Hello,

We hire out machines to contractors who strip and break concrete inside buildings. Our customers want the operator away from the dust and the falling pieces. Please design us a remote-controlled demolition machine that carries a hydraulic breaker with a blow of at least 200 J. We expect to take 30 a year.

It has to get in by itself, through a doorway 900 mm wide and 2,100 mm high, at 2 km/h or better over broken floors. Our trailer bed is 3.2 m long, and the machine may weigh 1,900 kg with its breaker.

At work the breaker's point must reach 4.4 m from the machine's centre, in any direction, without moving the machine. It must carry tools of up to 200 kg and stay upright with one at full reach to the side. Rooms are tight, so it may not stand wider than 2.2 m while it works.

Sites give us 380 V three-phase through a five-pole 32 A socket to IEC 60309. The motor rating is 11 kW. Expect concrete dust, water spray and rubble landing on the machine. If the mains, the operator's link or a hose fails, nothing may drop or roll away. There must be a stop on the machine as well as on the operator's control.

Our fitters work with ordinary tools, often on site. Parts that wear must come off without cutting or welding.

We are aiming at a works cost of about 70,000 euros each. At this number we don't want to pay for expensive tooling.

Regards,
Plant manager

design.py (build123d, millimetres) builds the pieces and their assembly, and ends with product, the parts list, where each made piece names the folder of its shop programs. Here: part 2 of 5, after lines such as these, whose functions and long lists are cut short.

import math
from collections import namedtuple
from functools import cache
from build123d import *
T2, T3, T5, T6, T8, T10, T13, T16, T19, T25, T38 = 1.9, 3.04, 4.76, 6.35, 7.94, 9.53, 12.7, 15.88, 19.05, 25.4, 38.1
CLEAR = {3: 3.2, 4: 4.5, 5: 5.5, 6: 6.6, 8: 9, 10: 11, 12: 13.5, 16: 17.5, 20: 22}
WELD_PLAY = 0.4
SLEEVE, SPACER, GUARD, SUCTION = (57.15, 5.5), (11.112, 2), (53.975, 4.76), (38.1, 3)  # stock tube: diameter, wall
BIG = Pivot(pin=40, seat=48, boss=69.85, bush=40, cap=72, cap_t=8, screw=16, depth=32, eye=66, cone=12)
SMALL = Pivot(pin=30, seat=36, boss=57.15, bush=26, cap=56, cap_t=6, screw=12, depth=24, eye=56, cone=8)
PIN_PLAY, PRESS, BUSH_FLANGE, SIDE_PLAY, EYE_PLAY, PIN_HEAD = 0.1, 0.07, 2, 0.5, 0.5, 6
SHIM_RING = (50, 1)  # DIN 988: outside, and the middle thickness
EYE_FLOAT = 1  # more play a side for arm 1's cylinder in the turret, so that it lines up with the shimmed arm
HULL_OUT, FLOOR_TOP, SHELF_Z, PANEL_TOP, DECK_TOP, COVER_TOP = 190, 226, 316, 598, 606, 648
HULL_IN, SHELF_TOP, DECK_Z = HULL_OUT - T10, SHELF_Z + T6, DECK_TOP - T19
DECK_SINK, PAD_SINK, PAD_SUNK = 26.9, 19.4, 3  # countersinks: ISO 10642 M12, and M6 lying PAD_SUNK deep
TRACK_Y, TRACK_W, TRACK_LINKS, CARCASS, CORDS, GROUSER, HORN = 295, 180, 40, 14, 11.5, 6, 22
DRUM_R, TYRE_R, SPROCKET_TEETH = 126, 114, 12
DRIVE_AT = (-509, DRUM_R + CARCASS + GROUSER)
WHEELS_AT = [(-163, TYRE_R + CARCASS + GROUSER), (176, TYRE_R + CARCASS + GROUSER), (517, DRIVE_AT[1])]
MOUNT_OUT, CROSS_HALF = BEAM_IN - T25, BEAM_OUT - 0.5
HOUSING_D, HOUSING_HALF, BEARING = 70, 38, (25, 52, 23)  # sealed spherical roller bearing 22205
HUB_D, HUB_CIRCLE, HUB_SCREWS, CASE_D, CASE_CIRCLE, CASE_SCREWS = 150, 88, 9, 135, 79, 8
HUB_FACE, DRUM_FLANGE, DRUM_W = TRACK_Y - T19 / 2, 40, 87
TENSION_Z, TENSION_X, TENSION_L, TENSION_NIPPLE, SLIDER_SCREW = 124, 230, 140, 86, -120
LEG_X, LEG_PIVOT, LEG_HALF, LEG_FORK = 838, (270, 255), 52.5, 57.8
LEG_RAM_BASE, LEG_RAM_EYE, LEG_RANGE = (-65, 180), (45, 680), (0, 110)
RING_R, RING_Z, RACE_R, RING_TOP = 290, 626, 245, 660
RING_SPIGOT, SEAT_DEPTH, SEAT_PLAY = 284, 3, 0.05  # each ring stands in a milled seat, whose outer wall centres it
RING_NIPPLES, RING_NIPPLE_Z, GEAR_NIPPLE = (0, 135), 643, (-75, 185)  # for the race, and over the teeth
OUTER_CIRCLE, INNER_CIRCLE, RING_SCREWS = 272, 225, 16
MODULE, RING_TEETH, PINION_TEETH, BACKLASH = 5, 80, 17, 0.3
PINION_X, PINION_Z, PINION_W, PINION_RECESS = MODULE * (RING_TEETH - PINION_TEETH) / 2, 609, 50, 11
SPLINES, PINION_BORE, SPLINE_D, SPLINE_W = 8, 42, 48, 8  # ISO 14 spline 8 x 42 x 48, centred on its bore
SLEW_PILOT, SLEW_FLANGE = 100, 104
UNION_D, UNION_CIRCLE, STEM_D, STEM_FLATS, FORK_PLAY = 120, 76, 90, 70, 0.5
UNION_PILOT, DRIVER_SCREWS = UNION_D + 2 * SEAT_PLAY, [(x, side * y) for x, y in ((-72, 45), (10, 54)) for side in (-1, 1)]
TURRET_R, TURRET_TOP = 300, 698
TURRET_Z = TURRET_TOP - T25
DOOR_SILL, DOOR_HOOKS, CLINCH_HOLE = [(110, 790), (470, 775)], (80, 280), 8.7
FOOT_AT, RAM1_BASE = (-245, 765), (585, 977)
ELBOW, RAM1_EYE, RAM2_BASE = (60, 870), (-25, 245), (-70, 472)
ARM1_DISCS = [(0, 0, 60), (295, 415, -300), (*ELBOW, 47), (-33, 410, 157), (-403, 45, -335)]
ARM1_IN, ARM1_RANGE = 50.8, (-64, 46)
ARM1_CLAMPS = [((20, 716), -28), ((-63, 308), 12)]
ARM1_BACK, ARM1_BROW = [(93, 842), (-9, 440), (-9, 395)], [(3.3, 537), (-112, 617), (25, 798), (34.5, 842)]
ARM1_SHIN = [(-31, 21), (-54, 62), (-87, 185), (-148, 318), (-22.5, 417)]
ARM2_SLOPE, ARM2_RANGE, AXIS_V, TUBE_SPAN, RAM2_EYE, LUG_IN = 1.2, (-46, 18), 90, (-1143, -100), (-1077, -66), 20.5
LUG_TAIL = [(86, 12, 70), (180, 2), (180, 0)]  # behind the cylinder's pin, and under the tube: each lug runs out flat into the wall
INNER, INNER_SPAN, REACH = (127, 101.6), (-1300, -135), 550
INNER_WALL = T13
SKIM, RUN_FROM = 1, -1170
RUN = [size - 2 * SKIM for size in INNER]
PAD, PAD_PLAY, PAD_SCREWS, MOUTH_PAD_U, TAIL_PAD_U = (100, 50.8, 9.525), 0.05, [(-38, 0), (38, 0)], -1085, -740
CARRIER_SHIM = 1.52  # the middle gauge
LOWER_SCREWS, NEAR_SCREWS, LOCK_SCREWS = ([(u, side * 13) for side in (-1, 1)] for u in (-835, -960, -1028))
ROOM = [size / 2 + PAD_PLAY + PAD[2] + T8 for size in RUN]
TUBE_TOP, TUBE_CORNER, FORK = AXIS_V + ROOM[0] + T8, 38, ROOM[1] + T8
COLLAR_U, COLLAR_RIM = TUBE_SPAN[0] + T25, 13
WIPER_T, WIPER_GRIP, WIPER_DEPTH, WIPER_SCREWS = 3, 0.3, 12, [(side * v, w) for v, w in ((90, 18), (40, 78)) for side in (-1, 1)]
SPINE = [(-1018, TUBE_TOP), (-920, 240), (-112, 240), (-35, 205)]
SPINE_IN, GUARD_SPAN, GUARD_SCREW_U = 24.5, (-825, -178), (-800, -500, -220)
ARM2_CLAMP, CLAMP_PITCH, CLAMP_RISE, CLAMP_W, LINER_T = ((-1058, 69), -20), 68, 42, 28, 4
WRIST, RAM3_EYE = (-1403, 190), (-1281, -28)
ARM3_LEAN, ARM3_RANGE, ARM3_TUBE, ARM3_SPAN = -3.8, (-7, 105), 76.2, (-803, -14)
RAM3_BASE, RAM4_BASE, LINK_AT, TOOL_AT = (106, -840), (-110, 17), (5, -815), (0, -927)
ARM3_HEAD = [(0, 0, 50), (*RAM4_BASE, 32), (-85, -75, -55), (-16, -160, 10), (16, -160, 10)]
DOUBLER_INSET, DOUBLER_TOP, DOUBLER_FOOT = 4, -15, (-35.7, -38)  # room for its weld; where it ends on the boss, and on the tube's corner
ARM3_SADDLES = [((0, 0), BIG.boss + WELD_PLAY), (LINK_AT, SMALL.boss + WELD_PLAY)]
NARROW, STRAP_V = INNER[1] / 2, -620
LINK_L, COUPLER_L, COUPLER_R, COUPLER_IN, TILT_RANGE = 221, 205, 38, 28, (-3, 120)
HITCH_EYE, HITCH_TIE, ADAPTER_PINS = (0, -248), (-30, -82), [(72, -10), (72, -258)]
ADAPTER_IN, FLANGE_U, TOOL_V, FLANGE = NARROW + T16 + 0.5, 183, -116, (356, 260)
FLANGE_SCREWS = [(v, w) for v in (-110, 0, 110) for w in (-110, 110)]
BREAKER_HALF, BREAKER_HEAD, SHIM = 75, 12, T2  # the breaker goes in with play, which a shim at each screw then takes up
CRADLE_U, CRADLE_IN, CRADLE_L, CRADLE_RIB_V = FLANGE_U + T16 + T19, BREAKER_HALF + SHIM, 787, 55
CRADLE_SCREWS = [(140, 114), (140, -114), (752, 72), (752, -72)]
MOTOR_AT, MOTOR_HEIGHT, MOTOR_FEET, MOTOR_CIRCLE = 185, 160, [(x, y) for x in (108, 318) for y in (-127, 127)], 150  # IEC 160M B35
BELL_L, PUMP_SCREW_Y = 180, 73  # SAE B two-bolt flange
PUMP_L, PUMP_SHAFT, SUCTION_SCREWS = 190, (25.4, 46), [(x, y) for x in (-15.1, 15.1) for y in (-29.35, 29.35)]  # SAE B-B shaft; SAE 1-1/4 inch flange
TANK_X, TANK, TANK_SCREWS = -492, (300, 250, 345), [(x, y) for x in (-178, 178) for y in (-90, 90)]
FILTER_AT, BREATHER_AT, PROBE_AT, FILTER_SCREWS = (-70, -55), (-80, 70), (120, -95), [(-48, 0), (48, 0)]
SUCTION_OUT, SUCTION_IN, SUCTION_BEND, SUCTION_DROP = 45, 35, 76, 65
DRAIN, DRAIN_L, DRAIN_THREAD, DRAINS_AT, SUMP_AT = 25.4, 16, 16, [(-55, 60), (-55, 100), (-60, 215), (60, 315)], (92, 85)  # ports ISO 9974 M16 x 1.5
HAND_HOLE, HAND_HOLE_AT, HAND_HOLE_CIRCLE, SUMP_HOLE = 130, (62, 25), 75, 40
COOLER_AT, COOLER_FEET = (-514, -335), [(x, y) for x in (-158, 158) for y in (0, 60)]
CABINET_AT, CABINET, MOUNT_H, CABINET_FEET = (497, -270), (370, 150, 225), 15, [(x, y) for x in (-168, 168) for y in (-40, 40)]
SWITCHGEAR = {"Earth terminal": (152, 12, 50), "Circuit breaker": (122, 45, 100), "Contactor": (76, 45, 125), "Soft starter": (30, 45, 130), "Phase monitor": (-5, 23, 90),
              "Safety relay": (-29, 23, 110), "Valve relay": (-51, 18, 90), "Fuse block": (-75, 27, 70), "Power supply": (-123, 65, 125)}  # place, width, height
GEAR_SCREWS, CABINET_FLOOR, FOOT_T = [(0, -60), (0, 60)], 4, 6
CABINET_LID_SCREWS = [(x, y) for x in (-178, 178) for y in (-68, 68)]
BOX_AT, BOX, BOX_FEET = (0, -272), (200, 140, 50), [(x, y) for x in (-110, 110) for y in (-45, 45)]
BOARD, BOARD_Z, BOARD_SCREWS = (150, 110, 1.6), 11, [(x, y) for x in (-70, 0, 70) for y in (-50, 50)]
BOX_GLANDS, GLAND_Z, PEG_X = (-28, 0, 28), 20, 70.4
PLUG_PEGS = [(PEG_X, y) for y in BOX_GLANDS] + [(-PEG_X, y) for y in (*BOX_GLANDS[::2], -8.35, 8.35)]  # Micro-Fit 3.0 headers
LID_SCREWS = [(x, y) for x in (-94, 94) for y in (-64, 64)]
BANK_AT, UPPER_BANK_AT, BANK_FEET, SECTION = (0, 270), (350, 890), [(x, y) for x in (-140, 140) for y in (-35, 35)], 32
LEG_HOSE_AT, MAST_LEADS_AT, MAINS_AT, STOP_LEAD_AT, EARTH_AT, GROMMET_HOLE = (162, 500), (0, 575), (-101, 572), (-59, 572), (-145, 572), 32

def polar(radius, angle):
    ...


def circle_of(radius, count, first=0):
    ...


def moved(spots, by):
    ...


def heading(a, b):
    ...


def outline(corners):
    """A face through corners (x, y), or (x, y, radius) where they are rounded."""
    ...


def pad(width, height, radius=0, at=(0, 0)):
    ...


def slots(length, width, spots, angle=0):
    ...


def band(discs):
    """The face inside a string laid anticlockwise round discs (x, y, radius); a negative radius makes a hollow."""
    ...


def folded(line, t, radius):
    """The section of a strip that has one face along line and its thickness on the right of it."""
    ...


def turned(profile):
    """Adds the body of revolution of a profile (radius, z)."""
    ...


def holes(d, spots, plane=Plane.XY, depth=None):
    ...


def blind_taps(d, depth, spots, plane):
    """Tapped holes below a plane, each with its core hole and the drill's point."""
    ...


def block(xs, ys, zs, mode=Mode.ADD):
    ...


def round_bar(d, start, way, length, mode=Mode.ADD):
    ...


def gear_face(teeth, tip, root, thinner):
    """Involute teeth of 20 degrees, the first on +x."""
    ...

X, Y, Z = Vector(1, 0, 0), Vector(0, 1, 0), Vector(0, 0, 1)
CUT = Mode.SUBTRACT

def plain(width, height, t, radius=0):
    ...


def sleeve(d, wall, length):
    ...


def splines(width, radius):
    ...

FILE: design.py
def make_union_driver():
    """A fork that turns the union's stem by its flats, and leaves it free to follow its own bearing."""
    gap, back = STEM_FLATS / 2 + FORK_PLAY, -STEM_D / 2 - 2
    half = [(back, -gap, 10), (28, -gap, 3), (28, -66, 8), (-86, -66, 12)]
    with BuildPart() as piece:
        extrude(outline(half + [(x, -y, r) for x, y, r in half[::-1]]), T8)
        holes(CLEAR[8], DRIVER_SCREWS)
    return piece.part


# ---------------------------------------------------------------- arm 1

def clamp_screws(at, angle):
    return moved([polar(side * CLAMP_PITCH / 2, angle) for side in (-1, 1)], at)


def make_arm1_side():
    with BuildPart() as piece:
        extrude(band(ARM1_DISCS), T16)
        holes(BIG.boss + WELD_PLAY, [(0, 0), ELBOW])
        holes(BIG.pin, [RAM1_EYE, RAM2_BASE])
        holes(6, [spot for clamp in ARM1_CLAMPS for spot in clamp_screws(*clamp)])
    return piece.part


def make_arm1_doubler():
    """Thickens each side along its back edge, from the foot past the cylinder's pin, and butts on the back web, which carries the pull on."""
    top = ARM1_BACK[-1][1]
    with BuildPart() as piece:
        extrude(band(ARM1_DISCS), T25)
        extrude(outline([(70, 70), (70, top), (-24, top, 5), (-120, 310, 20), (-48, 135, 60), (20, 70, 15)]), T25, mode=Mode.INTERSECT)
        holes(BIG.pin, [RAM1_EYE])
        holes(CLEAR[6], clamp_screws(*ARM1_CLAMPS[1]))  # it is screwed to the side for tacking
    return piece.part


def arm1_wall(line, t=T6, grease_at=None):
    with BuildPart() as piece:
        extrude(folded(line, t, 12), ARM1_IN, both=True)
        if grease_at:  # to reach the nipple on arm 2's cylinder
            way = Vector(polar(1, heading(*line[:2]) + 90))
            round_bar(22, grease_at, way, 100, CUT)
    return piece.part


def make_arm1_back():
    return arm1_wall(ARM1_BACK, T10, (RAM2_BASE[0], RAM2_BASE[1] + 14, 0))


def make_arm1_shin():
    return arm1_wall(ARM1_SHIN)


def make_arm1_brow():
    return arm1_wall(ARM1_BROW)


def make_hose_clamp():
    with BuildPart() as piece:
        extrude(pad(CLAMP_PITCH + 22, CLAMP_W, 5), T6)
        holes(CLEAR[6], clamp_screws((0, 0), 0))
    return piece.part


def make_clamp_liner():
    """Glued under the clamp; it stands out past both edges, so that the hoses touch only rubber there."""
    with BuildPart() as piece:
        extrude(pad(CLAMP_PITCH + 22, CLAMP_W + 8, 8), LINER_T)
        holes(SPACER[0] + 0.4, clamp_screws((0, 0), 0))
    return piece.part


def make_clamp_spacer():
    return sleeve(*SPACER, CLAMP_RISE)


# ---------------------------------------------------------------- arm 2 and its telescope

TUBE_LINE = [(0, -ROOM[1]), (ROOM[0] - TUBE_CORNER, -ROOM[1]), (ROOM[0], TUBE_CORNER - ROOM[1]), (ROOM[0], ROOM[1] - TUBE_CORNER), (ROOM[0] - TUBE_CORNER, ROOM[1]), (0, ROOM[1])]
# the tube's sides: a place with z outward, and which of the tube's sizes lies that way
NEAR_SIDE, UNDERSIDE, FAR_SIDE, TOP_SIDE = ((Rot(90 * k, 0, 0), 1 - k % 2) for k in range(4))
FIXED_SIDES, SET_SIDES = [UNDERSIDE, NEAR_SIDE], [TOP_SIDE, FAR_SIDE]
PADS_AT = [(MOUTH_PAD_U, 0), (TAIL_PAD_U, 0)]
RAM_FLANGE_SCREWS, RAM_PORT_BLOCK, RAM_PORT_PITCH = circle_of(37, 4, 45), (64, 26), 36


def fixed_screws(across):
    return (LOWER_SCREWS, NEAR_SCREWS)[across]


def on_sides(sides, spots, height):
    """spots: (u, across), or a function that gives them. height: over the inner tube's milled face."""
    return [side * Pos(u, y, RUN[across] / 2 + height) for side, across in sides for u, y in (spots(across) if callable(spots) else spots)]


TUBE_OUT = PAD_PLAY + PAD[2] + 2 * T8
FIXED_SEAT, SET_SEAT = TUBE_OUT - 2 * T8, TUBE_OUT - T8 - CARRIER_SHIM - T6  # where the pads lie on their carriers
# diameter, and place on the outside of the tube
TUBE_HOLES = [(CLEAR[8], at) for sides, spots in ((SET_SIDES, LOCK_SCREWS), (FIXED_SIDES, fixed_screws)) for at in on_sides(sides, spots, TUBE_OUT)]
TUBE_HOLES += [(6, Pos(u, v - AXIS_V, FORK)) for u, v in clamp_screws(*ARM2_CLAMP)]


def half_holes(turn):
    return [(d, turn * at) for d, at in TUBE_HOLES if (turn * at).position.Y > 0]


def tube_half(bores):
    with BuildPart() as piece:
        extrude(Plane.YZ.offset(COLLAR_U) * folded(TUBE_LINE, T8, T8), TUBE_SPAN[1] - COLLAR_U)
        for d, at in bores:
            round_bar(d, at.position, -Plane(at).z_dir, T8, CUT)
    return piece.part


def make_upper_tube_half():
    return tube_half(half_holes(Location()))


def make_lower_tube_half():
    return tube_half(half_holes(Rot(180, 0, 0)))


def tube_room(more=0):
    """The inside of the tube, or a face that lies more outside it all round."""
    a, b, corner = ROOM[0] + more, ROOM[1] + more, TUBE_CORNER + more * (2 - math.sqrt(2))
    half = [(a - corner, -b), (a, corner - b), (a, b - corner), (a - corner, b)]
    return outline([(way * y, way * z, T8 + more) for way in (1, -1) for y, z in half])


def make_mouth_collar():
    """Keeps the tube's mouth in shape under the pads."""
    with BuildPart() as piece:
        extrude(tube_room(T8 + COLLAR_RIM), T25)
        extrude(tube_room(), T25, mode=CUT)
        blind_taps(6, WIPER_DEPTH, WIPER_SCREWS + [(v, -w) for v, w in WIPER_SCREWS], Plane.XY.rotated((180, 0, 0)))
    return piece.part


def mouth_half(t, gap):
    """Half a frame on the collar, that comes within gap of the inner tube."""
    with BuildPart() as piece:
        extrude(tube_room(T8 + COLLAR_RIM), t)
        with BuildSketch():
            RectangleRounded(INNER[0] + 2 * gap, INNER[1] + 2 * gap, 2 * INNER_WALL + gap)
            Rectangle(RUN[0] + 2 * gap, RUN[1] + 2 * gap, mode=Mode.INTERSECT)
        extrude(amount=t, mode=CUT)
        split(bisect_by=Plane.ZX)
        holes(CLEAR[6], WIPER_SCREWS)
    return piece.part


def make_wiper():
    return mouth_half(WIPER_T, -WIPER_GRIP)


def make_wiper_plate():
    return mouth_half(T3, 4)


def make_tube_end():
    with BuildPart() as piece:
        extrude(tube_room(), T13)
        extrude(slots(RAM_PORT_BLOCK[0] + 3, RAM_PORT_BLOCK[1] + 3, [(0, 0)], 90), T13, mode=CUT)
        holes(CLEAR[12], RAM_FLANGE_SCREWS)
    return piece.part


def make_arm2_cheek():
    with BuildPart() as piece:
        extrude(band([(0, 0, 50), (15, 95, 30), (-110, 112, 20), (-190, 86, 12), (-175, -40, -112)]), T25)
        holes(BIG.pin, [(0, 0)])
    return piece.part


def make_cylinder_lug():
    (u, v), top = RAM2_EYE, 2 * AXIS_V - TUBE_TOP
    tail = [(u + behind, top - under, *radius) for behind, under, *radius in LUG_TAIL]
    with BuildPart() as piece:
        extrude(outline([(COLLAR_U, top), (COLLAR_U, top - COLLAR_RIM), (u - 60, top - COLLAR_RIM), (u - 40, v - 42, 36), (u + 35, v - 42, 36), *tail]), T13)
        holes(BIG.pin, [RAM2_EYE])
    return piece.part


def make_spine_side():
    with BuildPart() as piece:
        extrude(outline([SPINE[0], (TUBE_SPAN[1], TUBE_TOP), SPINE[3], (*SPINE[2], 14), (*SPINE[1], 14)]), T5)
    return piece.part


def make_spine_top():
    with BuildPart() as piece:
        extrude(folded([(SPINE[0][0] + 16, TUBE_TOP + 10), *SPINE[1:]], T6, 8), SPINE_IN, both=True)
        holes(6, [(u, 0) for u in GUARD_SCREW_U], Plane.XZ)
    return piece.part


def make_hose_guard():
    top = SPINE[1][1]
    half = [(117, -109), (top - 14, -109), (top, -85)]
    with BuildPart() as piece:
        extrude(Plane.YZ.offset(GUARD_SPAN[0]) * folded(half + [(v, -w) for v, w in half[::-1]], T3, 5), GUARD_SPAN[1] - GUARD_SPAN[0])
        holes(CLEAR[6], [(u, 0) for u in GUARD_SCREW_U], Plane.XZ)
    return piece.part


def make_inner_tube():
    start, length = Plane.YZ.offset(INNER_SPAN[0]), INNER_SPAN[1] - INNER_SPAN[0]
    with BuildPart() as piece:
        extrude(start * pad(*INNER, 2 * INNER_WALL), length)
        extrude(start * pad(INNER[0] - 2 * INNER_WALL, INNER[1] - 2 * INNER_WALL, INNER_WALL), length, mode=CUT)
        for side, across in FIXED_SIDES + SET_SIDES:  # the running faces
            extrude(Plane(side).offset(RUN[across] / 2) * pad(INNER_SPAN[1] - RUN_FROM, INNER[0], at=((INNER_SPAN[1] + RUN_FROM) / 2, 0)), SKIM, mode=CUT)
    return piece.part


def make_wear_pad():
    with BuildPart() as piece:
        extrude(pad(*PAD[:2]), PAD[2])
        with Locations(*[(x, y, PAD[2]) for x, y in PAD_SCREWS]):
            CounterSinkHole(CLEAR[6] / 2, PAD_SINK / 2, counter_sink_angle=90)
    return piece.part


def carrier_outline():
    return pad(TAIL_PAD_U - MOUTH_PAD_U + PAD[0] + 4, PAD[1], 3, ((MOUTH_PAD_U + TAIL_PAD_U) / 2, 0))


def carrier(t, screws):
    with BuildPart() as piece:
        extrude(carrier_outline(), t)
        holes(6, [spot for at in PADS_AT for spot in moved(PAD_SCREWS, at)])
        holes(8, screws)
    return piece.part


def make_fixed_carrier():
    """Tapped for either place; below, its screws stand behind the cylinder's lugs."""
    return carrier(T8, LOWER_SCREWS + NEAR_SCREWS)


def make_adjusting_carrier():
    return carrier(T6, LOCK_SCREWS)


def make_carrier_shim():
    with BuildPart() as piece:
        extrude(carrier_outline(), CARRIER_SHIM)
        holes(CLEAR[8], LOCK_SCREWS)
    return piece.part


def make_bulkhead():
    with BuildPart() as piece:
        extrude(pad(INNER[0] - 6, INNER[1], 3), T19)
        holes(CLEAR[16], [(0, 0)])
    return piece.part


def make_head_plate():
    with BuildPart() as piece:
        extrude(band([(*WRIST, 50), (*RAM3_EYE, 42), (-1196, 42, -18), (-1190, 73, 10), (-1188, 90, 9)]), T16)
        holes(BIG.pin, [WRIST])
        holes(SMALL.pin, [RAM3_EYE])
    return piece.part


# ---------------------------------------------------------------- arm 3, links and tool

def make_arm3_tube():
    """Its ends are saddled onto the wrist's and the link's boss."""
    start, length = Plane.ZX.offset(ARM3_SPAN[0]), ARM3_SPAN[1] - ARM3_SPAN[0]
    with BuildPart() as piece:
        extrude(start * pad(ARM3_TUBE, ARM3_TUBE, 1.5 * T10), length)
        extrude(start * pad(ARM3_TUBE - 2 * T10, ARM3_TUBE - 2 * T10, T10 / 2), length, mode=CUT)
        for at, d in ARM3_SADDLES:
            holes(d, [at])
    return piece.part


def make_hose_strap():
    """The breaker's hoses are tied to it while the tool is off. At work all hoses hang free of it."""
    half = ARM3_TUBE / 2
    with BuildPart() as piece:
        extrude(Plane.XZ * folded([(half, 10), (half, half + 8), (-half, half + 8), (-half, 10)], T3, 16), 8, both=True)
    return piece.part


def make_arm3_head():
    with BuildPart() as piece:
        extrude(band(ARM3_HEAD), T10)
        holes(BIG.boss + WELD_PLAY, [(0, 0)])
        holes(SMALL.pin, [RAM4_BASE])
    return piece.part


def make_arm3_doubler():
    """Thickens the inside of each ear, from the tilt cylinder's pin to the wrist's boss and the tube."""
    (u, v), front, top = DOUBLER_FOOT, RAM4_BASE[0] - ARM3_HEAD[1][2], ARM3_HEAD[0][2]
    with BuildPart() as piece:
        extrude(band([(x, y, radius - DOUBLER_INSET) for x, y, radius in ARM3_HEAD]), T6)
        extrude(outline([(front, v), (u, v), (u, ARM3_SPAN[1] + WELD_PLAY), (DOUBLER_TOP, ARM3_SPAN[1] + WELD_PLAY), (DOUBLER_TOP, top), (front, top)]), T6, mode=Mode.INTERSECT)
        holes(BIG.boss + WELD_PLAY, [(0, 0)])
        holes(SMALL.pin, [RAM4_BASE])
    return piece.part


def make_arm3_foot():
    with BuildPart() as piece:
        extrude(band([(*TOOL_AT, 39), (79, -938, -38), (*RAM3_BASE, 32), (105, -730, -68), (16, -680, 10), (-16, -680, 10)]), T10)
        holes(SMALL.boss + WELD_PLAY, [LINK_AT, TOOL_AT])
        holes(SMALL.pin, [RAM3_BASE])
    return piece.part


def make_curved_link():
    with BuildPart() as piece:
        extrude(band([(0, 0, 44), (139, 34, 120), (LINK_L, 0, 44), (111, 53, -62)]), T16)
        holes(SMALL.pin, [(0, 0), (LINK_L, 0)])
    return piece.part


def make_coupler_plate():
    with BuildPart() as piece:
        extrude(band([(0, 0, COUPLER_R), (COUPLER_L, 0, COUPLER_R)]), T13)
        holes(SMALL.boss + WELD_PLAY, [(0, 0), (COUPLER_L, 0)])
        round_bar(6, (0, 0, T13 / 2), -Y, COUPLER_R, CUT)  # for a grease nipple
    return piece.part


def make_hitch_plate():
    with BuildPart() as piece:
        extrude(band([(0, 0, 38), (*HITCH_TIE, 28), (*HITCH_EYE, 36), (*ADAPTER_PINS[1], 32), (*ADAPTER_PINS[0], 32)]), T16)
        holes(SMALL.pin, [(0, 0), HITCH_TIE, HITCH_EYE, *ADAPTER_PINS])
    return piece.part


def make_hitch_web():
    return plain(180, 2 * NARROW, T13)


def make_adapter_plate():
    (u, top), (_, bottom) = ADAPTER_PINS
    with BuildPart() as piece:
        extrude(outline([(FLANGE_U, top + 36), (u - 36, top + 36, 34), (u - 36, top - 25, 30), (u + 3, top - 70, 60), (u + 3, bottom + 70, 60),
                         (u - 36, bottom + 25, 30), (u - 36, bottom - 36, 34), (FLANGE_U, bottom - 36)]), T13)
        holes(SMALL.pin, ADAPTER_PINS)
    return piece.part


def tool_flange(t):
    with BuildPart() as piece:
        extrude(pad(*FLANGE, 12), t)
        holes(CLEAR[16], FLANGE_SCREWS)
    return piece.part


def make_adapter_flange():
    return tool_flange(T16)


def make_cradle_flange():
    return tool_flange(T19)


def make_cradle_side():
    half = [(0, -156), (457, -125, 100), (CRADLE_L, -100, 20)]
    with BuildPart() as piece:
        extrude(outline(half + [(c[0], -c[1], *c[2:]) for c in half[::-1]]), T13)
        extrude(slots(330, 73, [(395, 0)]), T13, mode=CUT)
        holes(CLEAR[20], CRADLE_SCREWS)
    return piece.part


def make_cradle_rib():
    with BuildPart() as piece:
        extrude(outline([(0, 0), (90, 0), (90, 6), (6, 38), (0, 38)]), T10)
    return piece.part


def make_cradle_shim():
    """Slides in round a screw that is already started."""
    with BuildPart() as piece:
        extrude(pad(54, 50, 4, (0, 2)), SHIM)
        extrude(slots(80, CLEAR[20], [(0, CLEAR[20] / 2 - 40)], 90), SHIM, mode=CUT)
    return piece.part


def make_screw_guard():
    return sleeve(*GUARD, 20)


def make_valve_driver_board():
    """The bare board: controller, CAN and fifteen high-side outputs."""
    with BuildPart() as piece:
        extrude(pad(*BOARD[:2]), BOARD[2])
        holes(CLEAR[3], BOARD_SCREWS)
        holes(3, PLUG_PEGS)
    return piece.part


# ---------------------------------------------------------------- oil tank

SUCTION_Z, TANK_BACK = T19 + MOTOR_HEIGHT, TANK[0] / 2 + T3


def make_tank_floor():
    with BuildPart() as piece:
        extrude(pad(TANK[0] + 84, TANK[1] + 10, 8), T3)
        holes(CLEAR[8], TANK_SCREWS)
        holes(DRAIN_THREAD, [SUMP_AT])
    return piece.part


def tank_wall(outlet):
    """One end and one side."""
    x, y = TANK[0] / 2, TANK[1] / 2 - T3
    with BuildPart() as piece:
        extrude(Pos(0, 0, T3) * folded([(x, -y), (x, y), (-x, y)], T3, 6), TANK[2] - T3)
        if outlet:
            round_bar(SUCTION[0] + WELD_PLAY, (0, 0, SUCTION_Z), X, TANK[0], CUT)
            for y, z in DRAINS_AT:
                round_bar(DRAIN_THREAD, (0, y, z), X, TANK[0], CUT)
    return piece.part


def make_tank_front():
    return tank_wall(False)


def make_tank_back():
    return tank_wall(True)


def make_suction_pipe():
    """Draws from near the floor, so that it stays under oil on a slope."""
    with BuildPart() as piece:
        with BuildLine(Plane.XZ) as path:
            knee = -SUCTION_IN - SUCTION_BEND
            FilletPolyline((SUCTION_OUT, 0), (knee, 0), (knee, -SUCTION_BEND - SUCTION_DROP), radius=SUCTION_BEND)
        with BuildSketch(Plane.YZ.offset(SUCTION_OUT)):
            Circle(SUCTION[0] / 2)
            Circle(SUCTION[0] / 2 - SUCTION[1], mode=CUT)
        sweep(path=path.wire())
    return piece.part


def make_drain_spigot():
    """A tapped boss, for a hose's adaptor or the drain plug."""
    return sleeve(DRAIN, (DRAIN - DRAIN_THREAD) / 2, DRAIN_L)


HAND_HOLE_SCREWS = circle_of(HAND_HOLE_CIRCLE, 6)


def make_tank_lid():
    with BuildPart() as piece:
        extrude(pad(TANK[0] + 16, TANK[1] + 10, 8), T13)
        holes(70, [FILTER_AT])
        holes(8, moved(FILTER_SCREWS, FILTER_AT))
        holes(24, [BREATHER_AT])
        holes(12, [PROBE_AT])
        holes(HAND_HOLE, [HAND_HOLE_AT])
        holes(6, moved(HAND_HOLE_SCREWS, HAND_HOLE_AT))
    return piece.part


# ---------------------------------------------------------------- standard parts

HEX = {6: (10, 4), 8: (13, 5.3), 10: (16, 6.4), 12: (18, 7.5), 16: (24, 10)}
GLAND_SEAT, GLAND_L, GLAND_BORE = 8, 22, {16: 10.5, 25: 17.5}
SOCKET = {3: (5.5, 2.5), 4: (7, 3), 6: (10, 5), 10: (16, 8), 20: (30, 17)}


def hexagon(flats, z, height, mode=Mode.ADD):
    with BuildSketch(Plane.XY.offset(z)) as sketch:
        RegularPolygon(flats / 2, 6, major_radius=False)
    extrude(sketch.sketch, height, mode=mode)


def shank(d, length):
    return [(0, -length), (d / 2 - 0.6, -length), (d / 2, 0.6 - length)]


@cache
def make_hex_screw(d, length):  # ISO 4017
    flats, head = HEX[d]
    with BuildPart() as piece:
        hexagon(flats, 0, head)
        turned(shank(d, length) + [(d / 2, 0), (0, 0)])
    return piece.part


@cache
def make_cap_screw(d, length):  # ISO 4762
    head, key = SOCKET[d]
    with BuildPart() as piece:
        turned(shank(d, length) + [(d / 2, 0), (head / 2, 0), (head / 2, 0.9 * d), (head / 2 - 0.1 * d, d), (0, d)])
        hexagon(key, 0.45 * d, d, CUT)
    return piece.part


@cache
def make_button_screw(d, length):  # ISO 7380
    r, head = 0.875 * d, 0.55 * d
    with BuildPart() as piece:
        turned(shank(d, length) + [(d / 2, 0), (r, 0), (r, 0.15 * head), (0.9 * r, 0.4 * head), (0.43 * r, head), (0, head)])
        hexagon(0.6 * d, 0.4 * head, head, CUT)
    return piece.part


@cache
def make_sunk_screw(d, length):  # ISO 10642
    with BuildPart() as piece:
        turned(shank(d, length) + [(d / 2, -0.62 * d), (1.12 * d, 0), (0, 0)])
        hexagon(0.65 * d, -0.4 * d, d, CUT)
    return piece.part


def make_lock_nut():  # ISO 7040 M16
    with BuildPart() as piece:
        hexagon(24, 0, 14.8)
        turned([(0, 14.8), (11.3, 14.8), (9.6, 19.6), (0, 19.6)])
        holes(16, [(0, 0)])
    return piece.part


def make_clinch_nut():  # CLINCH M6
    with BuildPart() as piece:
        turned([(3, -0.9), (CLINCH_HOLE / 2, -0.9), (CLINCH_HOLE / 2, 0), (5.5, 0), (5.5, 4), (3, 4)])
    return piece.part


def make_gland(d):
    """M16 or M25."""
    with BuildPart() as piece:
        round_bar(d, (0, 0, 0), -Z, GLAND_SEAT)
        hexagon(d + 4, 0, 15)
        turned([(0, 15), (d / 2 + 2, 15), (d / 2 - 1, GLAND_L), (0, GLAND_L)])
        holes(GLAND_BORE[d], [(0, 0)])
    return piece.part


def make_grease_nipple():  # DIN 71412 A M6
    with BuildPart() as piece:
        hexagon(7, 0, 3)
        turned([(0, -5.5), (3, -5.5), (3, 0), (2.3, 3), (2.3, 6), (3.2, 7.5), (2, 10), (0, 10)])
    return piece.part


def make_shim_ring():  # DIN 988
    return sleeve(SHIM_RING[0], (SHIM_RING[0] - BIG.pin) / 2, SHIM_RING[1])


def make_bearing_inner():
    return sleeve(33.6, 4.3, BEARING[2])


def make_bearing_outer():
    return sleeve(BEARING[1], 9.15, BEARING[2])

# ---------------------------------------------------------------- hydraulic cylinders

def swung(point, angle, about=(0, 0)):
    """A point of a link after it has turned by a joint's angle, from the link's pivot at about."""
    return moved([polar(math.hypot(*point), heading((0, 0), point) - angle)], about)[0]


def knuckle(tilt):
    """Where the curved links meet the coupler, on arm 3."""
    eye = swung(HITCH_EYE, ARM3_LEAN + tilt, TOOL_AT)
    span = math.dist(LINK_AT, eye)
    return moved([polar(LINK_L, heading(LINK_AT, eye) - math.degrees(math.acos((LINK_L ** 2 + span ** 2 - COUPLER_L ** 2) / (2 * LINK_L * span))))], LINK_AT)[0]


# port, valve: the sides on which they stand; banjos, nipples: their angles at base and rod
Ram = namedtuple("Ram", "bore tube rod gland length base eye port valve banjos nipples span angles piped", defaults=[False])
RAMS = {
    "Arm 1": Ram(100, 112, 40, 84, 546, (BIG, FORK - EYE_FLOAT), (BIG, ARM1_IN - T25), -Y, -Y, (), (180, 250), lambda a: math.dist(RAM1_BASE, swung(RAM1_EYE, a, FOOT_AT)), ARM1_RANGE),
    "Arm 2": Ram(80, 92, 40, 104, 590, (BIG, ARM1_IN), (BIG, LUG_IN), -Y, -Y, (), (195, 30), lambda a: math.dist(RAM2_BASE, swung(RAM2_EYE, a - ARM2_SLOPE, ELBOW)), ARM2_RANGE),
    "Arm 3": Ram(63, 73, 40, 102, 559, (SMALL, ARM3_TUBE / 2), (SMALL, NARROW), Z, Z, (180, 168), (250, 270), lambda a: math.dist(RAM3_EYE, swung(RAM3_BASE, a + ARM2_SLOPE - ARM3_LEAN, WRIST)), ARM3_RANGE, True),
    "Tilt": Ram(63, 73, 40, 96, 566, (SMALL, ARM3_TUBE / 2 - T6), (SMALL, LUG_IN), Z, -Z, (65, 180), (180, 270), lambda a: math.dist(RAM4_BASE, knuckle(a)), TILT_RANGE),
    "Leg": Ram(70, 80, 35, 86, 462, (SMALL, LEG_FORK), (SMALL, LEG_HALF - T8), Y, Y, (), (90, 90), lambda a: math.dist(LEG_RAM_BASE, swung(LEG_RAM_EYE, a)), LEG_RANGE),
}
RAM_FLOOR, PISTON, GLAND, PORT_RISE, BASE_PORT, ROD_PORT, VALVE_AT = 50, 40, 75, 22, 125, 100, 160  # the last two from the rod's end
PORT_THREAD, PORT_DEPTH, BANJO_EYE, BANJO_L, FERRULE = 16, 12, 18, 62, 22  # ports ISO 9974 M16 x 1.5
# Swaged hose ends with a swivel nut on an adaptor, for ports ISO 9974 M16 x 1.5 and M27 x 2
Elbow = namedtuple("Elbow", "thread depth flats nut tube rise reach ferrule swage")
SMALL_ELBOW = Elbow(thread=PORT_THREAD, depth=PORT_DEPTH, flats=22, nut=24, tube=12, rise=46, reach=62, ferrule=FERRULE, swage=36)
LARGE_ELBOW = Elbow(thread=27, depth=16, flats=32, nut=30, tube=18, rise=58, reach=84, ferrule=30, swage=50)
SLIDE_RAM, SLIDE_RAM_L = (50, 60, 30), 720  # bore, tube, rod


def ends_of(ram):
    """Pin to pin, closed and open."""
    return sorted(map(ram.span, ram.angles))


def eye_nipple(ram, k):
    """Where the grease nipple stands: 0 on the base's eye, 1 on the rod's."""
    return Rot(0, 0, ram.nipples[k]) * Pos((ram.base, ram.eye)[k][0].eye / 2, 0) * Rot(0, 90, 0)


def ram_eye(ram, k):
    size, fork = (ram.base, ram.eye)[k]
    round_bar(size.eye, (0, 0, EYE_PLAY - fork), Z, 2 * (fork - EYE_PLAY))
    holes(size.pin, [(0, 0)])
    round_bar(6, (0, 0, 0), eye_nipple(ram, k).position, size.eye / 2 + 1, CUT)


def ram_ports(ram):
    base = Vector(ram.length - VALVE_AT - 12, -18) if ram.piped else X * BASE_PORT
    return [at + ram.port * (ram.tube / 2 + PORT_RISE) for at in (base, X * (ram.length - ROD_PORT))]


def banjo_seats(ram):
    """On the ports, with x toward the hose."""
    return [Pos(port) * Rot(0, 0, angle) for port, angle in zip(ram_ports(ram), ram.banjos)]


def make_banjo():
    """A hose's end, with its hollow bolt and its swaged ferrule."""
    with BuildPart() as piece:
        round_bar(PORT_THREAD, (0, 0, 0), -Z, PORT_DEPTH)
        round_bar(26, (0, 0, 0), Z, BANJO_EYE)
        hexagon(22, BANJO_EYE, 7)
        round_bar(12, (0, 0, BANJO_EYE / 2), X, BANJO_L)
        round_bar(FERRULE, (BANJO_L, 0, BANJO_EYE / 2), -X, 32)
    return piece.part


def make_elbow(size):
    with BuildPart() as piece:
        with BuildLine(Plane.XZ) as path:
            FilletPolyline((0, 0), (0, size.rise), (size.reach, size.rise), radius=1.5 * size.tube)
        with BuildSketch():
            Circle(size.tube / 2)
        sweep(path=path.wire())
        round_bar(size.thread, (0, 0, 0), -Z, size.depth)
        hexagon(size.flats, 0, 8)
        hexagon(size.flats, 10, size.nut - 10)
        round_bar(size.ferrule, (size.reach + 1, 0, size.rise), -X, size.swage)
    return piece.part


def tap_port(size, at):
    """Cuts a port for a fitting of that size, below a place."""
    round_bar(size.thread, at.position, -Plane(at).z_dir, size.depth + 1, CUT)


def make_barrel(ram):
    (closed, opened), valve_at = ends_of(ram), ram.length - VALVE_AT
    with BuildPart() as piece:
        round_bar(ram.rod + 6, (0, 0, 0), X, RAM_FLOOR)
        round_bar(ram.tube, (RAM_FLOOR - 12, 0, 0), X, max(ram.length - GLAND - RAM_FLOOR, opened - closed + PISTON + 4) + 12)
        round_bar(ram.gland, (ram.length - GLAND, 0, 0), X, GLAND)
        chamfer(piece.edges().filter_by(GeomType.CIRCLE).group_by(Axis.X)[-1], 4)
        revolve(pad(3, 4, at=(ram.length - 20, ram.gland / 2)), Axis.X, mode=CUT)  # the seam of the gland's nut
        with Locations(*[Rot(angle, 0, 0) * Pos(ram.length, ram.gland / 2, 0) for angle in range(45, 360, 90)]):
            Box(26, 10, 9, mode=CUT)  # and its notches for a hook spanner
        for port in ram_ports(ram):
            round_bar(26 if ram.banjos else 22, port, -ram.port, PORT_RISE + 4)
        with Locations(Plane(X * valve_at + ram.valve * (ram.tube / 2 + 6), x_dir=X, z_dir=ram.valve)):
            Box(60, 44, 26)  # load-holding valve
        round_bar(10, X * BASE_PORT + ram.valve * (ram.tube / 2 + 8), X, valve_at - BASE_PORT)  # and its pipe
        if ram.valve != ram.port or ram.piped:
            round_bar(16, X * BASE_PORT, ram.valve, ram.tube / 2 + 15)
        for seat in banjo_seats(ram):
            round_bar(PORT_THREAD, seat.position, -Z, PORT_DEPTH + 3, CUT)
        round_bar(ram.bore, (RAM_FLOOR, 0, 0), X, opened - closed + PISTON, CUT)
        round_bar(ram.rod + 0.1, (RAM_FLOOR, 0, 0), X, ram.length, CUT)
        ram_eye(ram, 0)
    return piece.part


def make_rod(ram):
    length, neck = ends_of(ram)[0] - RAM_FLOOR, ram.eye[0].eye / 2 + 6
    with BuildPart() as piece:
        round_bar(ram.rod - 6, (0, 0, 0), -X, neck)
        round_bar(ram.rod, (-neck, 0, 0), -X, length - neck)
        round_bar(ram.bore - 0.1, (-length, 0, 0), X, PISTON)
        ram_eye(ram, 1)
    return piece.part


SLIDE_PORTS = [Pos(side * RAM_PORT_PITCH / 2, 0, -T13 - 3) * Rot(180, 0, 0) for side in (-1, 1)]


def make_slide_barrel():
    bore, tube, rod = SLIDE_RAM
    with BuildPart() as piece:
        extrude(Plane.XY * pad(78, 78, 10), 18)
        holes(12, RAM_FLANGE_SCREWS)
        round_bar(tube, (0, 0, 0), Z, SLIDE_RAM_L)
        extrude(slots(*RAM_PORT_BLOCK, [(0, 0)]), -T13 - 3)
        for at in SLIDE_PORTS:
            tap_port(SMALL_ELBOW, at)
        round_bar(bore, (0, 0, RAM_FLOOR), Z, REACH + PISTON, CUT)
        round_bar(rod + 0.1, (0, 0, RAM_FLOOR), Z, SLIDE_RAM_L, CUT)
    return piece.part


SLIDE_ROD_END = TUBE_SPAN[1] - T13 - INNER_SPAN[0]


def make_slide_rod():
    bore, tube, rod = SLIDE_RAM
    with BuildPart() as piece:
        round_bar(bore - 0.1, (0, 0, RAM_FLOOR), Z, PISTON)
        round_bar(rod, (0, 0, RAM_FLOOR), Z, SLIDE_ROD_END - RAM_FLOOR)
        round_bar(16, (0, 0, SLIDE_ROD_END), -Z, 34, CUT)
    return piece.part


# ---------------------------------------------------------------- tracks and their drives

TRACK_DISCS = [(*DRIVE_AT, DRUM_R), (*WHEELS_AT[1], TYRE_R), (*WHEELS_AT[2], TYRE_R)]


def along_track(shares):
    """Places on the track's inner face, spaced along its cords from the front of the sprocket downward; y points inward."""
    path = band([(x, z, r + CORDS) for x, z, r in TRACK_DISCS]).face().outer_wire()
    start = path.param_at_point((DRIVE_AT[0] - DRUM_R - CORDS, DRIVE_AT[1], 0))
    way = 1 if path.tangent_at(start).Y < 0 else -1
    return [Location(Plane(path @ s, x_dir=(path % s) * way, z_dir=Z)) * Pos(0, CORDS) for s in ((start + way * share) % 1 for share in shares)]


def make_track():
    depth, half = CARCASS + GROUSER, TRACK_W / 2
    gaps, cores = (along_track([(k + shift) / TRACK_LINKS for k in range(TRACK_LINKS)]) for shift in (0, 0.5))
    groove = outline([(-17, -CARCASS), (-25, -depth - 1), (25, -depth - 1), (17, -CARCASS)]).face()
    window = pad(42, depth + 4, at=(0, 2 - depth / 2)).face()
    horn = outline([(-13, -2), (13, -2), (6, HORN), (-6, HORN)]).face()
    with BuildPart() as piece:
        extrude(band([(x, z, r + depth) for x, z, r in TRACK_DISCS]), half, both=True)
        extrude(band(TRACK_DISCS), half, both=True, mode=CUT)
        extrude([at * Pos(0, 0, -half) * groove for at in gaps], TRACK_W, mode=CUT)
        extrude([at * Pos(0, 0, -12) * window for at in gaps], 24, mode=CUT)
        extrude([at * Pos(0, 0, z) * horn for at in cores for z in (-30, 12)], 18)
    return piece.part


HUB_SEAT = HUB_FACE - MOUNT_OUT


def make_travel_case():
    with BuildPart() as piece:
        turned([(0, -120), (CASE_D / 2 - 6, -120), (CASE_D / 2, -114), (CASE_D / 2, 0), (90, 0), (90, 14), (50, 14), (50, 60), (60, 60), (60, 75), (0, 75)])
        holes(10, circle_of(CASE_CIRCLE, CASE_SCREWS))
        for x, d in ((-25, 22), (0, 16), (25, 22)):  # the two ports and the case drain
            round_bar(d, (x, 0, -120), -Z, 14)
    return piece.part


def make_travel_hub():
    r = HUB_D / 2
    with BuildPart() as piece:
        turned([(50.05, 16), (r, 16), (r, HUB_SEAT - 20), (100, HUB_SEAT - 20), (100, HUB_SEAT), (r, HUB_SEAT), (r, 112), (r - 4, 116), (r - 8, 116), (r - 8, 114),
                (0, 114), (0, 75.1), (60.5, 75.1), (60.5, 59.9), (50.05, 59.9)])
        holes(10, circle_of(HUB_CIRCLE, HUB_SCREWS))
        for y in (-42, 42):
            round_bar(14, (0, y, 114), Z, 2)  # oil plugs
    return piece.part


def make_tensioner():
    with BuildPart() as piece:
        turned([(0, -10), (6, -10), (6, 0), (18, 0), (18, 95), (12, 95), (12, TENSION_L), (6, TENSION_L), (6, TENSION_L + 10), (0, TENSION_L + 10)])
        extrude(pad(38, 38, 3), 14)  # its square foot lies between the beam's sides
        round_bar(6, (0, 10, TENSION_NIPPLE), Y, 9, CUT)
    return piece.part


# ---------------------------------------------------------------- slew

RACE = [(RACE_R, 637), (RACE_R + 7, 637), (RACE_R + 7, 649), (RACE_R, 649)]


RING_FOOT = DECK_TOP - SEAT_DEPTH
RING_PORTS = [Rot(0, 0, angle) * Pos(RING_R, 0, RING_NIPPLE_Z) * Rot(0, 90, 0) for angle in RING_NIPPLES]


def make_inner_ring():
    pitch = MODULE * RING_TEETH / 2
    with BuildPart() as piece:
        turned([(150, RING_FOOT), (RACE_R, RING_FOOT), *RACE, (RACE_R, RING_TOP), (150, RING_TOP)])
        extrude(Pos(0, 0, RING_FOOT) * gear_face(RING_TEETH, pitch + 1.25 * MODULE, pitch - 0.8 * MODULE, -BACKLASH), RING_TOP - RING_FOOT, mode=CUT)
        holes(12, circle_of(INNER_CIRCLE, RING_SCREWS), Plane.XY.offset(RING_FOOT), 34)
    return piece.part


def make_outer_ring():
    race, top = [(r + 0.05, z + way * 0.05) for (r, z), way in zip(RACE, (-1, -1, 1, 1))], TURRET_Z + SEAT_DEPTH
    with BuildPart() as piece:
        turned([(RACE_R + 0.05, RING_Z), (RING_R - 2, RING_Z), (RING_R, RING_Z + 2), (RING_R, TURRET_Z - 10), (RING_SPIGOT, TURRET_Z - 10), (RING_SPIGOT, top), (RACE_R + 0.05, top), *race[::-1]])
        holes(CLEAR[12], circle_of(OUTER_CIRCLE, RING_SCREWS, 180 / RING_SCREWS))
        for port in RING_PORTS:
            round_bar(6, port.position, -Plane(port).z_dir, RING_R - RACE_R - 5, CUT)
    return piece.part


SHAFT_END, SHAFT_SHOULDER = PINION_Z + PINION_RECESS + 1 - TURRET_TOP, PINION_Z + PINION_W - TURRET_TOP
SLEW_PORTS, SLEW_DRAIN = [Pos(0, -68, z) * Rot(90, 0, 0) for z in (92, 130)], Axis((-66, 0, 132), -X)


def make_slew_motor():
    """A wheel motor: its nose holds two taper roller bearings, and reaches down to the pinion."""
    nose, r = SHAFT_SHOULDER + 3, SLEW_PILOT / 2 - 0.03
    with BuildPart() as piece:
        extrude(pad(130, 130, 12), 16)
        holes(CLEAR[12], circle_of(SLEW_FLANGE / math.sqrt(2), 4, 45))
        turned([(0, nose), (r - 1, nose), (r, nose + 1), (r, 0), (52, 16), (52, 146), (46, 152), (0, 152)])
        block((-16, 16), (-68, -45), (76, 146))  # the shuttle valve, which releases the brake from either line
        round_bar(8, (0, -55, 40), Z, 40)  # and its pipe
        for at in SLEW_PORTS:
            tap_port(SMALL_ELBOW, at)
        round_bar(16, SLEW_DRAIN.position, X, 20)
        round_bar(55.1, (0, 0, nose), Z, 60 - nose, CUT)
        round_bar(70.2, (0, 0, 59.9), Z, 20.2, CUT)
    return piece.part


def make_slew_shaft():
    r = (PINION_BORE - 0.03) / 2
    with BuildPart() as piece:
        turned([(0, SHAFT_END), (r - 1, SHAFT_END), (r, SHAFT_END + 1), (r, SHAFT_SHOULDER), (27.5, SHAFT_SHOULDER), (27.5, 60), (35, 60), (35, 80), (0, 80)])
        extrude(Pos(0, 0, SHAFT_END + 1) * splines(SPLINE_W - 0.12, SPLINE_D / 2 - 0.4), SHAFT_SHOULDER - SHAFT_END - 1)
        round_bar(8, (0, 0, SHAFT_END), Z, 20, CUT)
    return piece.part


UNION_Z, UNION_TOP, STEM_TOP, STEM_TURN = 512, 655, 750, -50
UNION_PORTS = {name: Axis((*polar(UNION_D / 2 + 12, angle), z), polar(1, angle))
               for name, angle, z in (("pressure", 170, 535), ("return", 252, 527), ("drain", 105, 560), ("signal", 75, 556), ("slip ring", 290, 524))}
STEM_PORTS = {name: Rot(0, 0, STEM_TURN) * Pos(x, y, STEM_TOP) for name, x, y in (("pressure", 0, 24), ("return", 0, -24), ("drain", -29, 13), ("signal", -29, -13), ("slip ring", 0, 0))}
STEM_ELBOWS = [STEM_PORTS["pressure"], STEM_PORTS["return"]]


def make_union_housing():
    r, stem = UNION_D / 2, STEM_D / 2 + 0.05
    with BuildPart() as piece:
        turned([(0, UNION_Z), (r, UNION_Z), (r, DECK_Z - 12), (88, DECK_Z - 12), (88, DECK_Z), (r, DECK_Z), (r, UNION_TOP - 2), (r - 2, UNION_TOP), (stem, UNION_TOP),
                (stem, 545.1), (52, 545.1), (52, 529.9), (0, 529.9)])
        holes(CLEAR[10], circle_of(UNION_CIRCLE, 4, 45), Plane.XY.offset(DECK_Z))
        for name, port in UNION_PORTS.items():
            round_bar(28 if name in ("pressure", "return") else 18, port.position, -port.direction, 19)
    return piece.part


def make_union_stem():
    with BuildPart() as piece:
        turned([(0, 530), (51, 530), (51, 545), (STEM_D / 2, 545), (STEM_D / 2, STEM_TOP - 1), (STEM_D / 2 - 1, STEM_TOP), (0, STEM_TOP)])
        for side in (-1, 1):
            block((-STEM_D, STEM_D), (side * STEM_FLATS / 2, side * STEM_D), (TURRET_TOP - 1, TURRET_TOP + T8 + 6), CUT)
        for at in STEM_ELBOWS:
            tap_port(LARGE_ELBOW, at)
    return piece.part


def make_stem_seal():
    """Its lip lies against the turret plate, and keeps dust and water from the gear."""
    r = STEM_D / 2 - 0.3
    with BuildPart() as piece:
        turned([(r, -11), (r + 6, -11), (r + 6, -5), (r + 2, -4), (r + 8, -0.5), (r + 7, 0.3), (r, -3)])
    return piece.part


# ---------------------------------------------------------------- power pack and equipment

MOTOR_SCREWS = circle_of(MOTOR_CIRCLE, 4, 45)


def make_motor():
    with BuildPart() as piece:
        for d, x, length in ((250, -5, 5), (350, 0, 15), (256, 15, 365), (310, 380, 112)):
            round_bar(d, (x, 0, 0), X, length)
        round_bar(45.1, (-5, 0, 0), X, 385, CUT)
        round_bar(131, (109.9, 0, 0), X, 200.2, CUT)
        for angle in (a for a in range(-15, 196, 15) if a not in (45, 135)):
            with Locations(Rot(angle, 0, 0) * Pos(220, 137, 0)):
                Box(320, 26, 4)
        block((140, 290), (-70, 70), (120, 205))
        for side in (-1, 1):
            block((80, 346), (side * 66, side * 150), (-MOTOR_HEIGHT, 20 - MOTOR_HEIGHT))
            block((80, 346), (side * 66, side * 84), (-MOTOR_HEIGHT, -90))
        holes(14.5, MOTOR_FEET, Plane.XY.offset(-MOTOR_HEIGHT), 21)
        holes(18.5, MOTOR_SCREWS, Plane.YZ, 16)
    return piece.part


def make_motor_shaft():
    with BuildPart() as piece:
        round_bar(42, (-110, 0, 0), X, 110)
        round_bar(45, (0, 0, 0), X, 379.9)
        round_bar(130, (110, 0, 0), X, 200)  # rotor
        block((-105, -45), (-6, 6), (15, 24))  # key 12 x 8
    return piece.part


def make_bell_housing():
    with BuildPart() as piece:
        turned([(125.03, 0), (175, 0), (175, 26), (130, 26), (90, 90), (90, BELL_L), (50.83, BELL_L), (50.83, BELL_L - 22), (82, BELL_L - 22), (82, 88), (125.03, 16)])
        holes(16, MOTOR_SCREWS, depth=27)
        holes(12, [(0, -PUMP_SCREW_Y), (0, PUMP_SCREW_Y)], Plane.XY.offset(BELL_L), 23)
    return piece.part


def make_coupling():
    end, bore = 11 - BELL_L, PUMP_SHAFT[0] + 0.03
    with BuildPart() as piece:
        round_bar(95, (-40, 0, 0), -X, -40 - end)
        round_bar(42.02, (-40, 0, 0), -X, 70, CUT)
        round_bar(bore, (end, 0, 0), X, PUMP_SHAFT[1] - 11, CUT)
        block((-110, -40), (-6.02, 6.02), (0, 24.3), CUT)
        block((end, PUMP_SHAFT[1] - BELL_L), (-3.2, 3.2), (0, bore / 2 + 3.1), CUT)
    return piece.part


PUMP_OUTLET, OUTLET_THREAD, OUTLET_L = Pos(0, 59, 160) * Rot(-90, 0, 0), LARGE_ELBOW.thread, 24  # port ISO 9974 M27 x 2


def make_pump():
    with BuildPart() as piece:
        extrude(band([(0, -PUMP_SCREW_Y, 15), (0, 0, 60), (0, PUMP_SCREW_Y, 15), (0, 0, 60)]), 14)
        holes(CLEAR[12], [(0, -PUMP_SCREW_Y), (0, PUMP_SCREW_Y)])
        for d, z, length in ((101.6, -9, 9), (105, 14, 30)):
            round_bar(d, (0, 0, z), Z, length)
        extrude(Pos(0, 0, 40) * pad(140, 118, 25), PUMP_L - 40)
        holes(10, SUCTION_SCREWS, Plane.XY.offset(PUMP_L), 18)
        block((70, 100), (-25, 25), (80, 185))  # load-sensing regulator
        round_bar(OUTLET_THREAD, PUMP_OUTLET.position, -Y, 17, CUT)
        round_bar(22, (0, -55, 130), -Y, 20)  # case drain
        round_bar(PUMP_SHAFT[0] + 0.1, (0, 0, -9), Z, 179.1, CUT)
        round_bar(81, (0, 0, 79.9), Z, 70.2, CUT)
    return piece.part


def make_pump_shaft():
    d, out = PUMP_SHAFT
    with BuildPart() as piece:
        round_bar(d, (0, 0, -out), Z, out + 170)
        round_bar(80, (0, 0, 80), Z, 70)  # piston barrel
        block((d / 2 - 3.5, d / 2 + 2.85), (-3.17, 3.17), (2 - out, 34 - out))  # key 1/4 x 1-1/4 inch
    return piece.part


SUCTION_FLANGE = (14, 44)  # thick, and long with its stub


def make_suction_flange():
    with BuildPart() as piece:
        extrude(pad(68, 80, 12), SUCTION_FLANGE[0])
        round_bar(SUCTION[0], (0, 0, 0), Z, SUCTION_FLANGE[1])
        holes(SUCTION[0] - 2 * SUCTION[1], [(0, 0)])
        holes(CLEAR[10], SUCTION_SCREWS)
    return piece.part


ADAPTOR_L = 18


def port_fitting(nose):
    """A plug for a port of the tank or, with a nose for a hose's union nut, an adaptor."""
    with BuildPart() as piece:
        hexagon(22, 0, 8)
        round_bar(DRAIN_THREAD, (0, 0, -12), Z, 12 + ADAPTOR_L * nose)
        if nose:
            holes(8, [(0, 0)])
    return piece.part


def make_pressure_adaptor():
    with BuildPart() as piece:
        hexagon(32, 0, 10)
        round_bar(OUTLET_THREAD, (0, 0, -16), Z, 16 + OUTLET_L)
        holes(15, [(0, 0)])
    return piece.part


def make_tank_cover():
    with BuildPart() as piece:
        round_bar(2 * HAND_HOLE_CIRCLE + 20, (0, 0, 0), Z, FOOT_T)
        holes(CLEAR[6], HAND_HOLE_SCREWS)
    return piece.part


def make_return_filter():
    with BuildPart() as piece:
        extrude(band([(*FILTER_SCREWS[0], 11), (0, 0, 39), (*FILTER_SCREWS[1], 11), (0, 0, 39)]), FOOT_T + 4)
        holes(CLEAR[8], FILTER_SCREWS)
        round_bar(68, (0, 0, -200), Z, 252)
        round_bar(32, (0, 0, 32), -Y, 50)
    return piece.part


def screw_in(d, length, head, height, stem=0):
    """A sensor, breather or aerial with a threaded foot."""
    with BuildPart() as piece:
        round_bar(d, (0, 0, 0), -Z, length)
        round_bar(d / 2, (0, 0, 0), -Z, length + stem)
        hexagon(d + 7, 0, 8)
        round_bar(head, (0, 0, 8), Z, height)
    return piece.part


def footed(feet, width, depth):
    """Adds a base of FOOT_T with a hole at each foot."""
    extrude(pad(width, depth, 5, (0, (min(y for x, y in feet) + max(y for x, y in feet)) / 2)), FOOT_T)
    holes(CLEAR[6], feet)


COOLER_PORTS = {"chassis": Axis((128, 68, 195), Y), "turret": Axis((157, 30, 128), X), "outlet": Axis((-128, 30, 256), Y), "fan": Axis((45, 100, 123), X)}


def make_cooler():
    with BuildPart() as piece:
        footed(COOLER_FEET, 340, 84)
        block((-145, 145), (-42, 48), (FOOT_T, 240))
        for z in range(22, 230, 16):
            block((-122, 122), (-42, -36), (z, z + 8), CUT)
        round_bar(215, (0, 48, 123), Y, 35)
        round_bar(90, (0, 83, 123), Y, 30)
        block((-143, -113), (-10, 20), (240, 271))  # the outlet's elbow
        for name in ("chassis", "turret", "outlet"):
            round_bar(28, COOLER_PORTS[name].position, -COOLER_PORTS[name].direction, 22)
    return piece.part


BANK_END, SIGNAL_Z = 4 * SECTION - 0.5, 28


def bank_port(section, port):
    return (section - 3.5) * SECTION, (port - 0.5) * 44, 100


ELBOWS = [Axis(Vector(bank_port(0, port)) + (-22, 0, 2), -X) for port in (0, 1)]  # on the inlet, where the hood leaves no room for a bend


def bank_seat(section, port, angle=0):
    return Pos(bank_port(section, port)) * Rot(0, 0, angle)


# The lower bank's return and carry-over leave inboard through elbows. Under the hood, the lower row of working ports has banjos, and the upper row elbows that pass over them.
PUMP_PORT, LOWER_ELBOWS, BANK_SLANT = bank_seat(0, 1), [bank_seat(0, 0, -90), bank_seat(5, 0, -125)], 235
UPPER_BANJOS, UPPER_ELBOWS = ([bank_seat(section, port, BANK_SLANT) for section in range(1, 8)] for port in (0, 1))


def valve_bank(sections, size, seats, elbows=()):
    """sections: the number of solenoids and of ports on each, from the inlet on. seats: the ports that are drawn with their threads, for fittings of that size."""
    with BuildPart() as piece:
        footed(BANK_FEET, 304, 92)
        for k, (solenoids, ports) in enumerate(sections):
            x = bank_port(k, 0)[0]
            block((x - SECTION / 2 + 0.5, x + SECTION / 2 - 0.5), (-44, 44), (FOOT_T, 86))
            for way in (Y, -Y)[:solenoids]:
                round_bar(28, (x, 0, 40), way, 75)
            for port in range(ports):
                round_bar(22, bank_port(k, port), -Z, 15)
        for at in seats:
            round_bar(size.flats, at.position, -Z, 15)
            tap_port(size, at)
        for elbow in elbows:
            round_bar(28, elbow.position, X, 29)
        round_bar(24, (-BANK_END, 0, 60), -X, 12)  # the coils' plug
        for end in (-1, 1):  # the load signal's ports
            round_bar(14, (end * BANK_END, 0, SIGNAL_Z), X * end, 12)
        round_bar(12, (BANK_END, 0, 60), -X, 14, CUT)
    return piece.part


INLET, SPOOL, CARRY_OVER, BREAKER_VALVE = (0, 2), (2, 2), (0, 1), (1, 2)


def make_valve_bank():
    """Tracks and outriggers. The carry-over plate has no spool: it passes the pump's line on to the turret."""
    return valve_bank([INLET, *[SPOOL] * 4, CARRY_OVER, *[SPOOL] * 2], LARGE_ELBOW, [PUMP_PORT, *LOWER_ELBOWS])


def make_turret_valve_bank():
    """Slew and arm. The breaker's second port opens straight into the return."""
    return valve_bank([INLET, *[SPOOL] * 6, BREAKER_VALVE], SMALL_ELBOW, UPPER_BANJOS + UPPER_ELBOWS, ELBOWS)


def make_grommet():
    r, bore = GROMMET_HOLE / 2, 12.5
    with BuildPart() as piece:
        turned([(bore, -3), (r - 1, -3), (r + 1.5, 0), (r, 0), (r, T6), (r + 4, T6), (r + 3, T6 + 3), (bore, T6 + 3)])
    return piece.part


def make_rubber_mount():
    with BuildPart() as piece:
        turned([(0, -8), (3, -8), (3, 0), (12.5, 0), (12.5, MOUNT_H), (3, MOUNT_H), (3, 4), (0, 4)])
    return piece.part


def casing(size, floor, wall, posts):
    """Adds an open box with tapped corner posts for its lid."""
    extrude(pad(*size[:2], 4), size[2])
    extrude(Pos(0, 0, floor) * pad(size[0] - 2 * wall, size[1] - 2 * wall, 2), size[2], mode=CUT)
    for x, y in posts:
        block((x - 5.5, x + 5.5), (y - 5.5, y + 5.5), (size[2] - 14, size[2]))
    holes(4, posts, Plane.XY.offset(size[2]), 10)


def lid(size, posts):
    with BuildPart() as piece:
        extrude(pad(*size[:2], 4), 3)
        holes(CLEAR[4], posts)
    return piece.part


CABINET_GLAND_Z = 165
# cable: the gland's thread, and where it stands with its z outward
CABINET_GLANDS = {**{name: (d, Location(Plane((x, CABINET[1] / 2, CABINET_GLAND_Z), x_dir=X, z_dir=Y)))
                     for name, d, x in (("mains", 25, 104), ("motor", 25, 5), ("earth", 16, 58), ("stop", 16, -42), ("receiver", 16, -87), ("thermistor", 16, -130))},
                  **{name: (16, Location(Plane((-CABINET[0] / 2, y, CABINET_GLAND_Z), x_dir=Y, z_dir=-X))) for name, y in (("boards", 20), ("fan", -25))}}
GEAR_HOLES = [spot for x, width, height in SWITCHGEAR.values() for spot in moved(GEAR_SCREWS, (x, 0))]


def make_cabinet():
    with BuildPart() as piece:
        casing(CABINET, CABINET_FLOOR, 2, CABINET_LID_SCREWS)
        holes(CLEAR[6], CABINET_FEET, depth=10)
        holes(4, GEAR_HOLES, depth=10)
        for d, at in CABINET_GLANDS.values():
            round_bar(d + 7, at.position, -Plane(at).z_dir, GLAND_SEAT)
            round_bar(d, at.position, -Plane(at).z_dir, GLAND_SEAT, CUT)
    return piece.part


def make_switchgear(name):
    x, width, height = SWITCHGEAR[name]
    with BuildPart() as piece:
        extrude(pad(width, 134), 4)
        holes(CLEAR[4], GEAR_SCREWS)
        block((-width / 2, width / 2), (-50, 50), (0, height - 20))
        block((-width / 2, width / 2), (-23, 23), (0, height))
    return piece.part


def make_driver_box():
    with BuildPart() as piece:
        casing(BOX, 3, 3, LID_SCREWS)
        for side in (-1, 1):
            block((side * BOX[0] / 2, side * (BOX[0] / 2 + 20)), (-56, 56), (0, FOOT_T))
            for y in BOX_GLANDS:
                round_bar(21, (side * BOX[0] / 2, y, GLAND_Z), X * side, 10)
        holes(CLEAR[6], BOX_FEET, depth=10)
        for y in BOX_GLANDS:
            round_bar(15, (-BOX[0], y, GLAND_Z), X, 2 * BOX[0], CUT)
        for x, y in BOARD_SCREWS:
            round_bar(7, (x, y, 0), Z, BOARD_Z)
        holes(3, BOARD_SCREWS, Plane.XY.offset(BOARD_Z), 7)
    return piece.part


RECEIVER_SOCKETS = {"bus": Axis((-94, -28, 33), -X), "supply": Axis((-20, 0, 74), Z), "aerial": Axis((40, 0, 74), Z)}
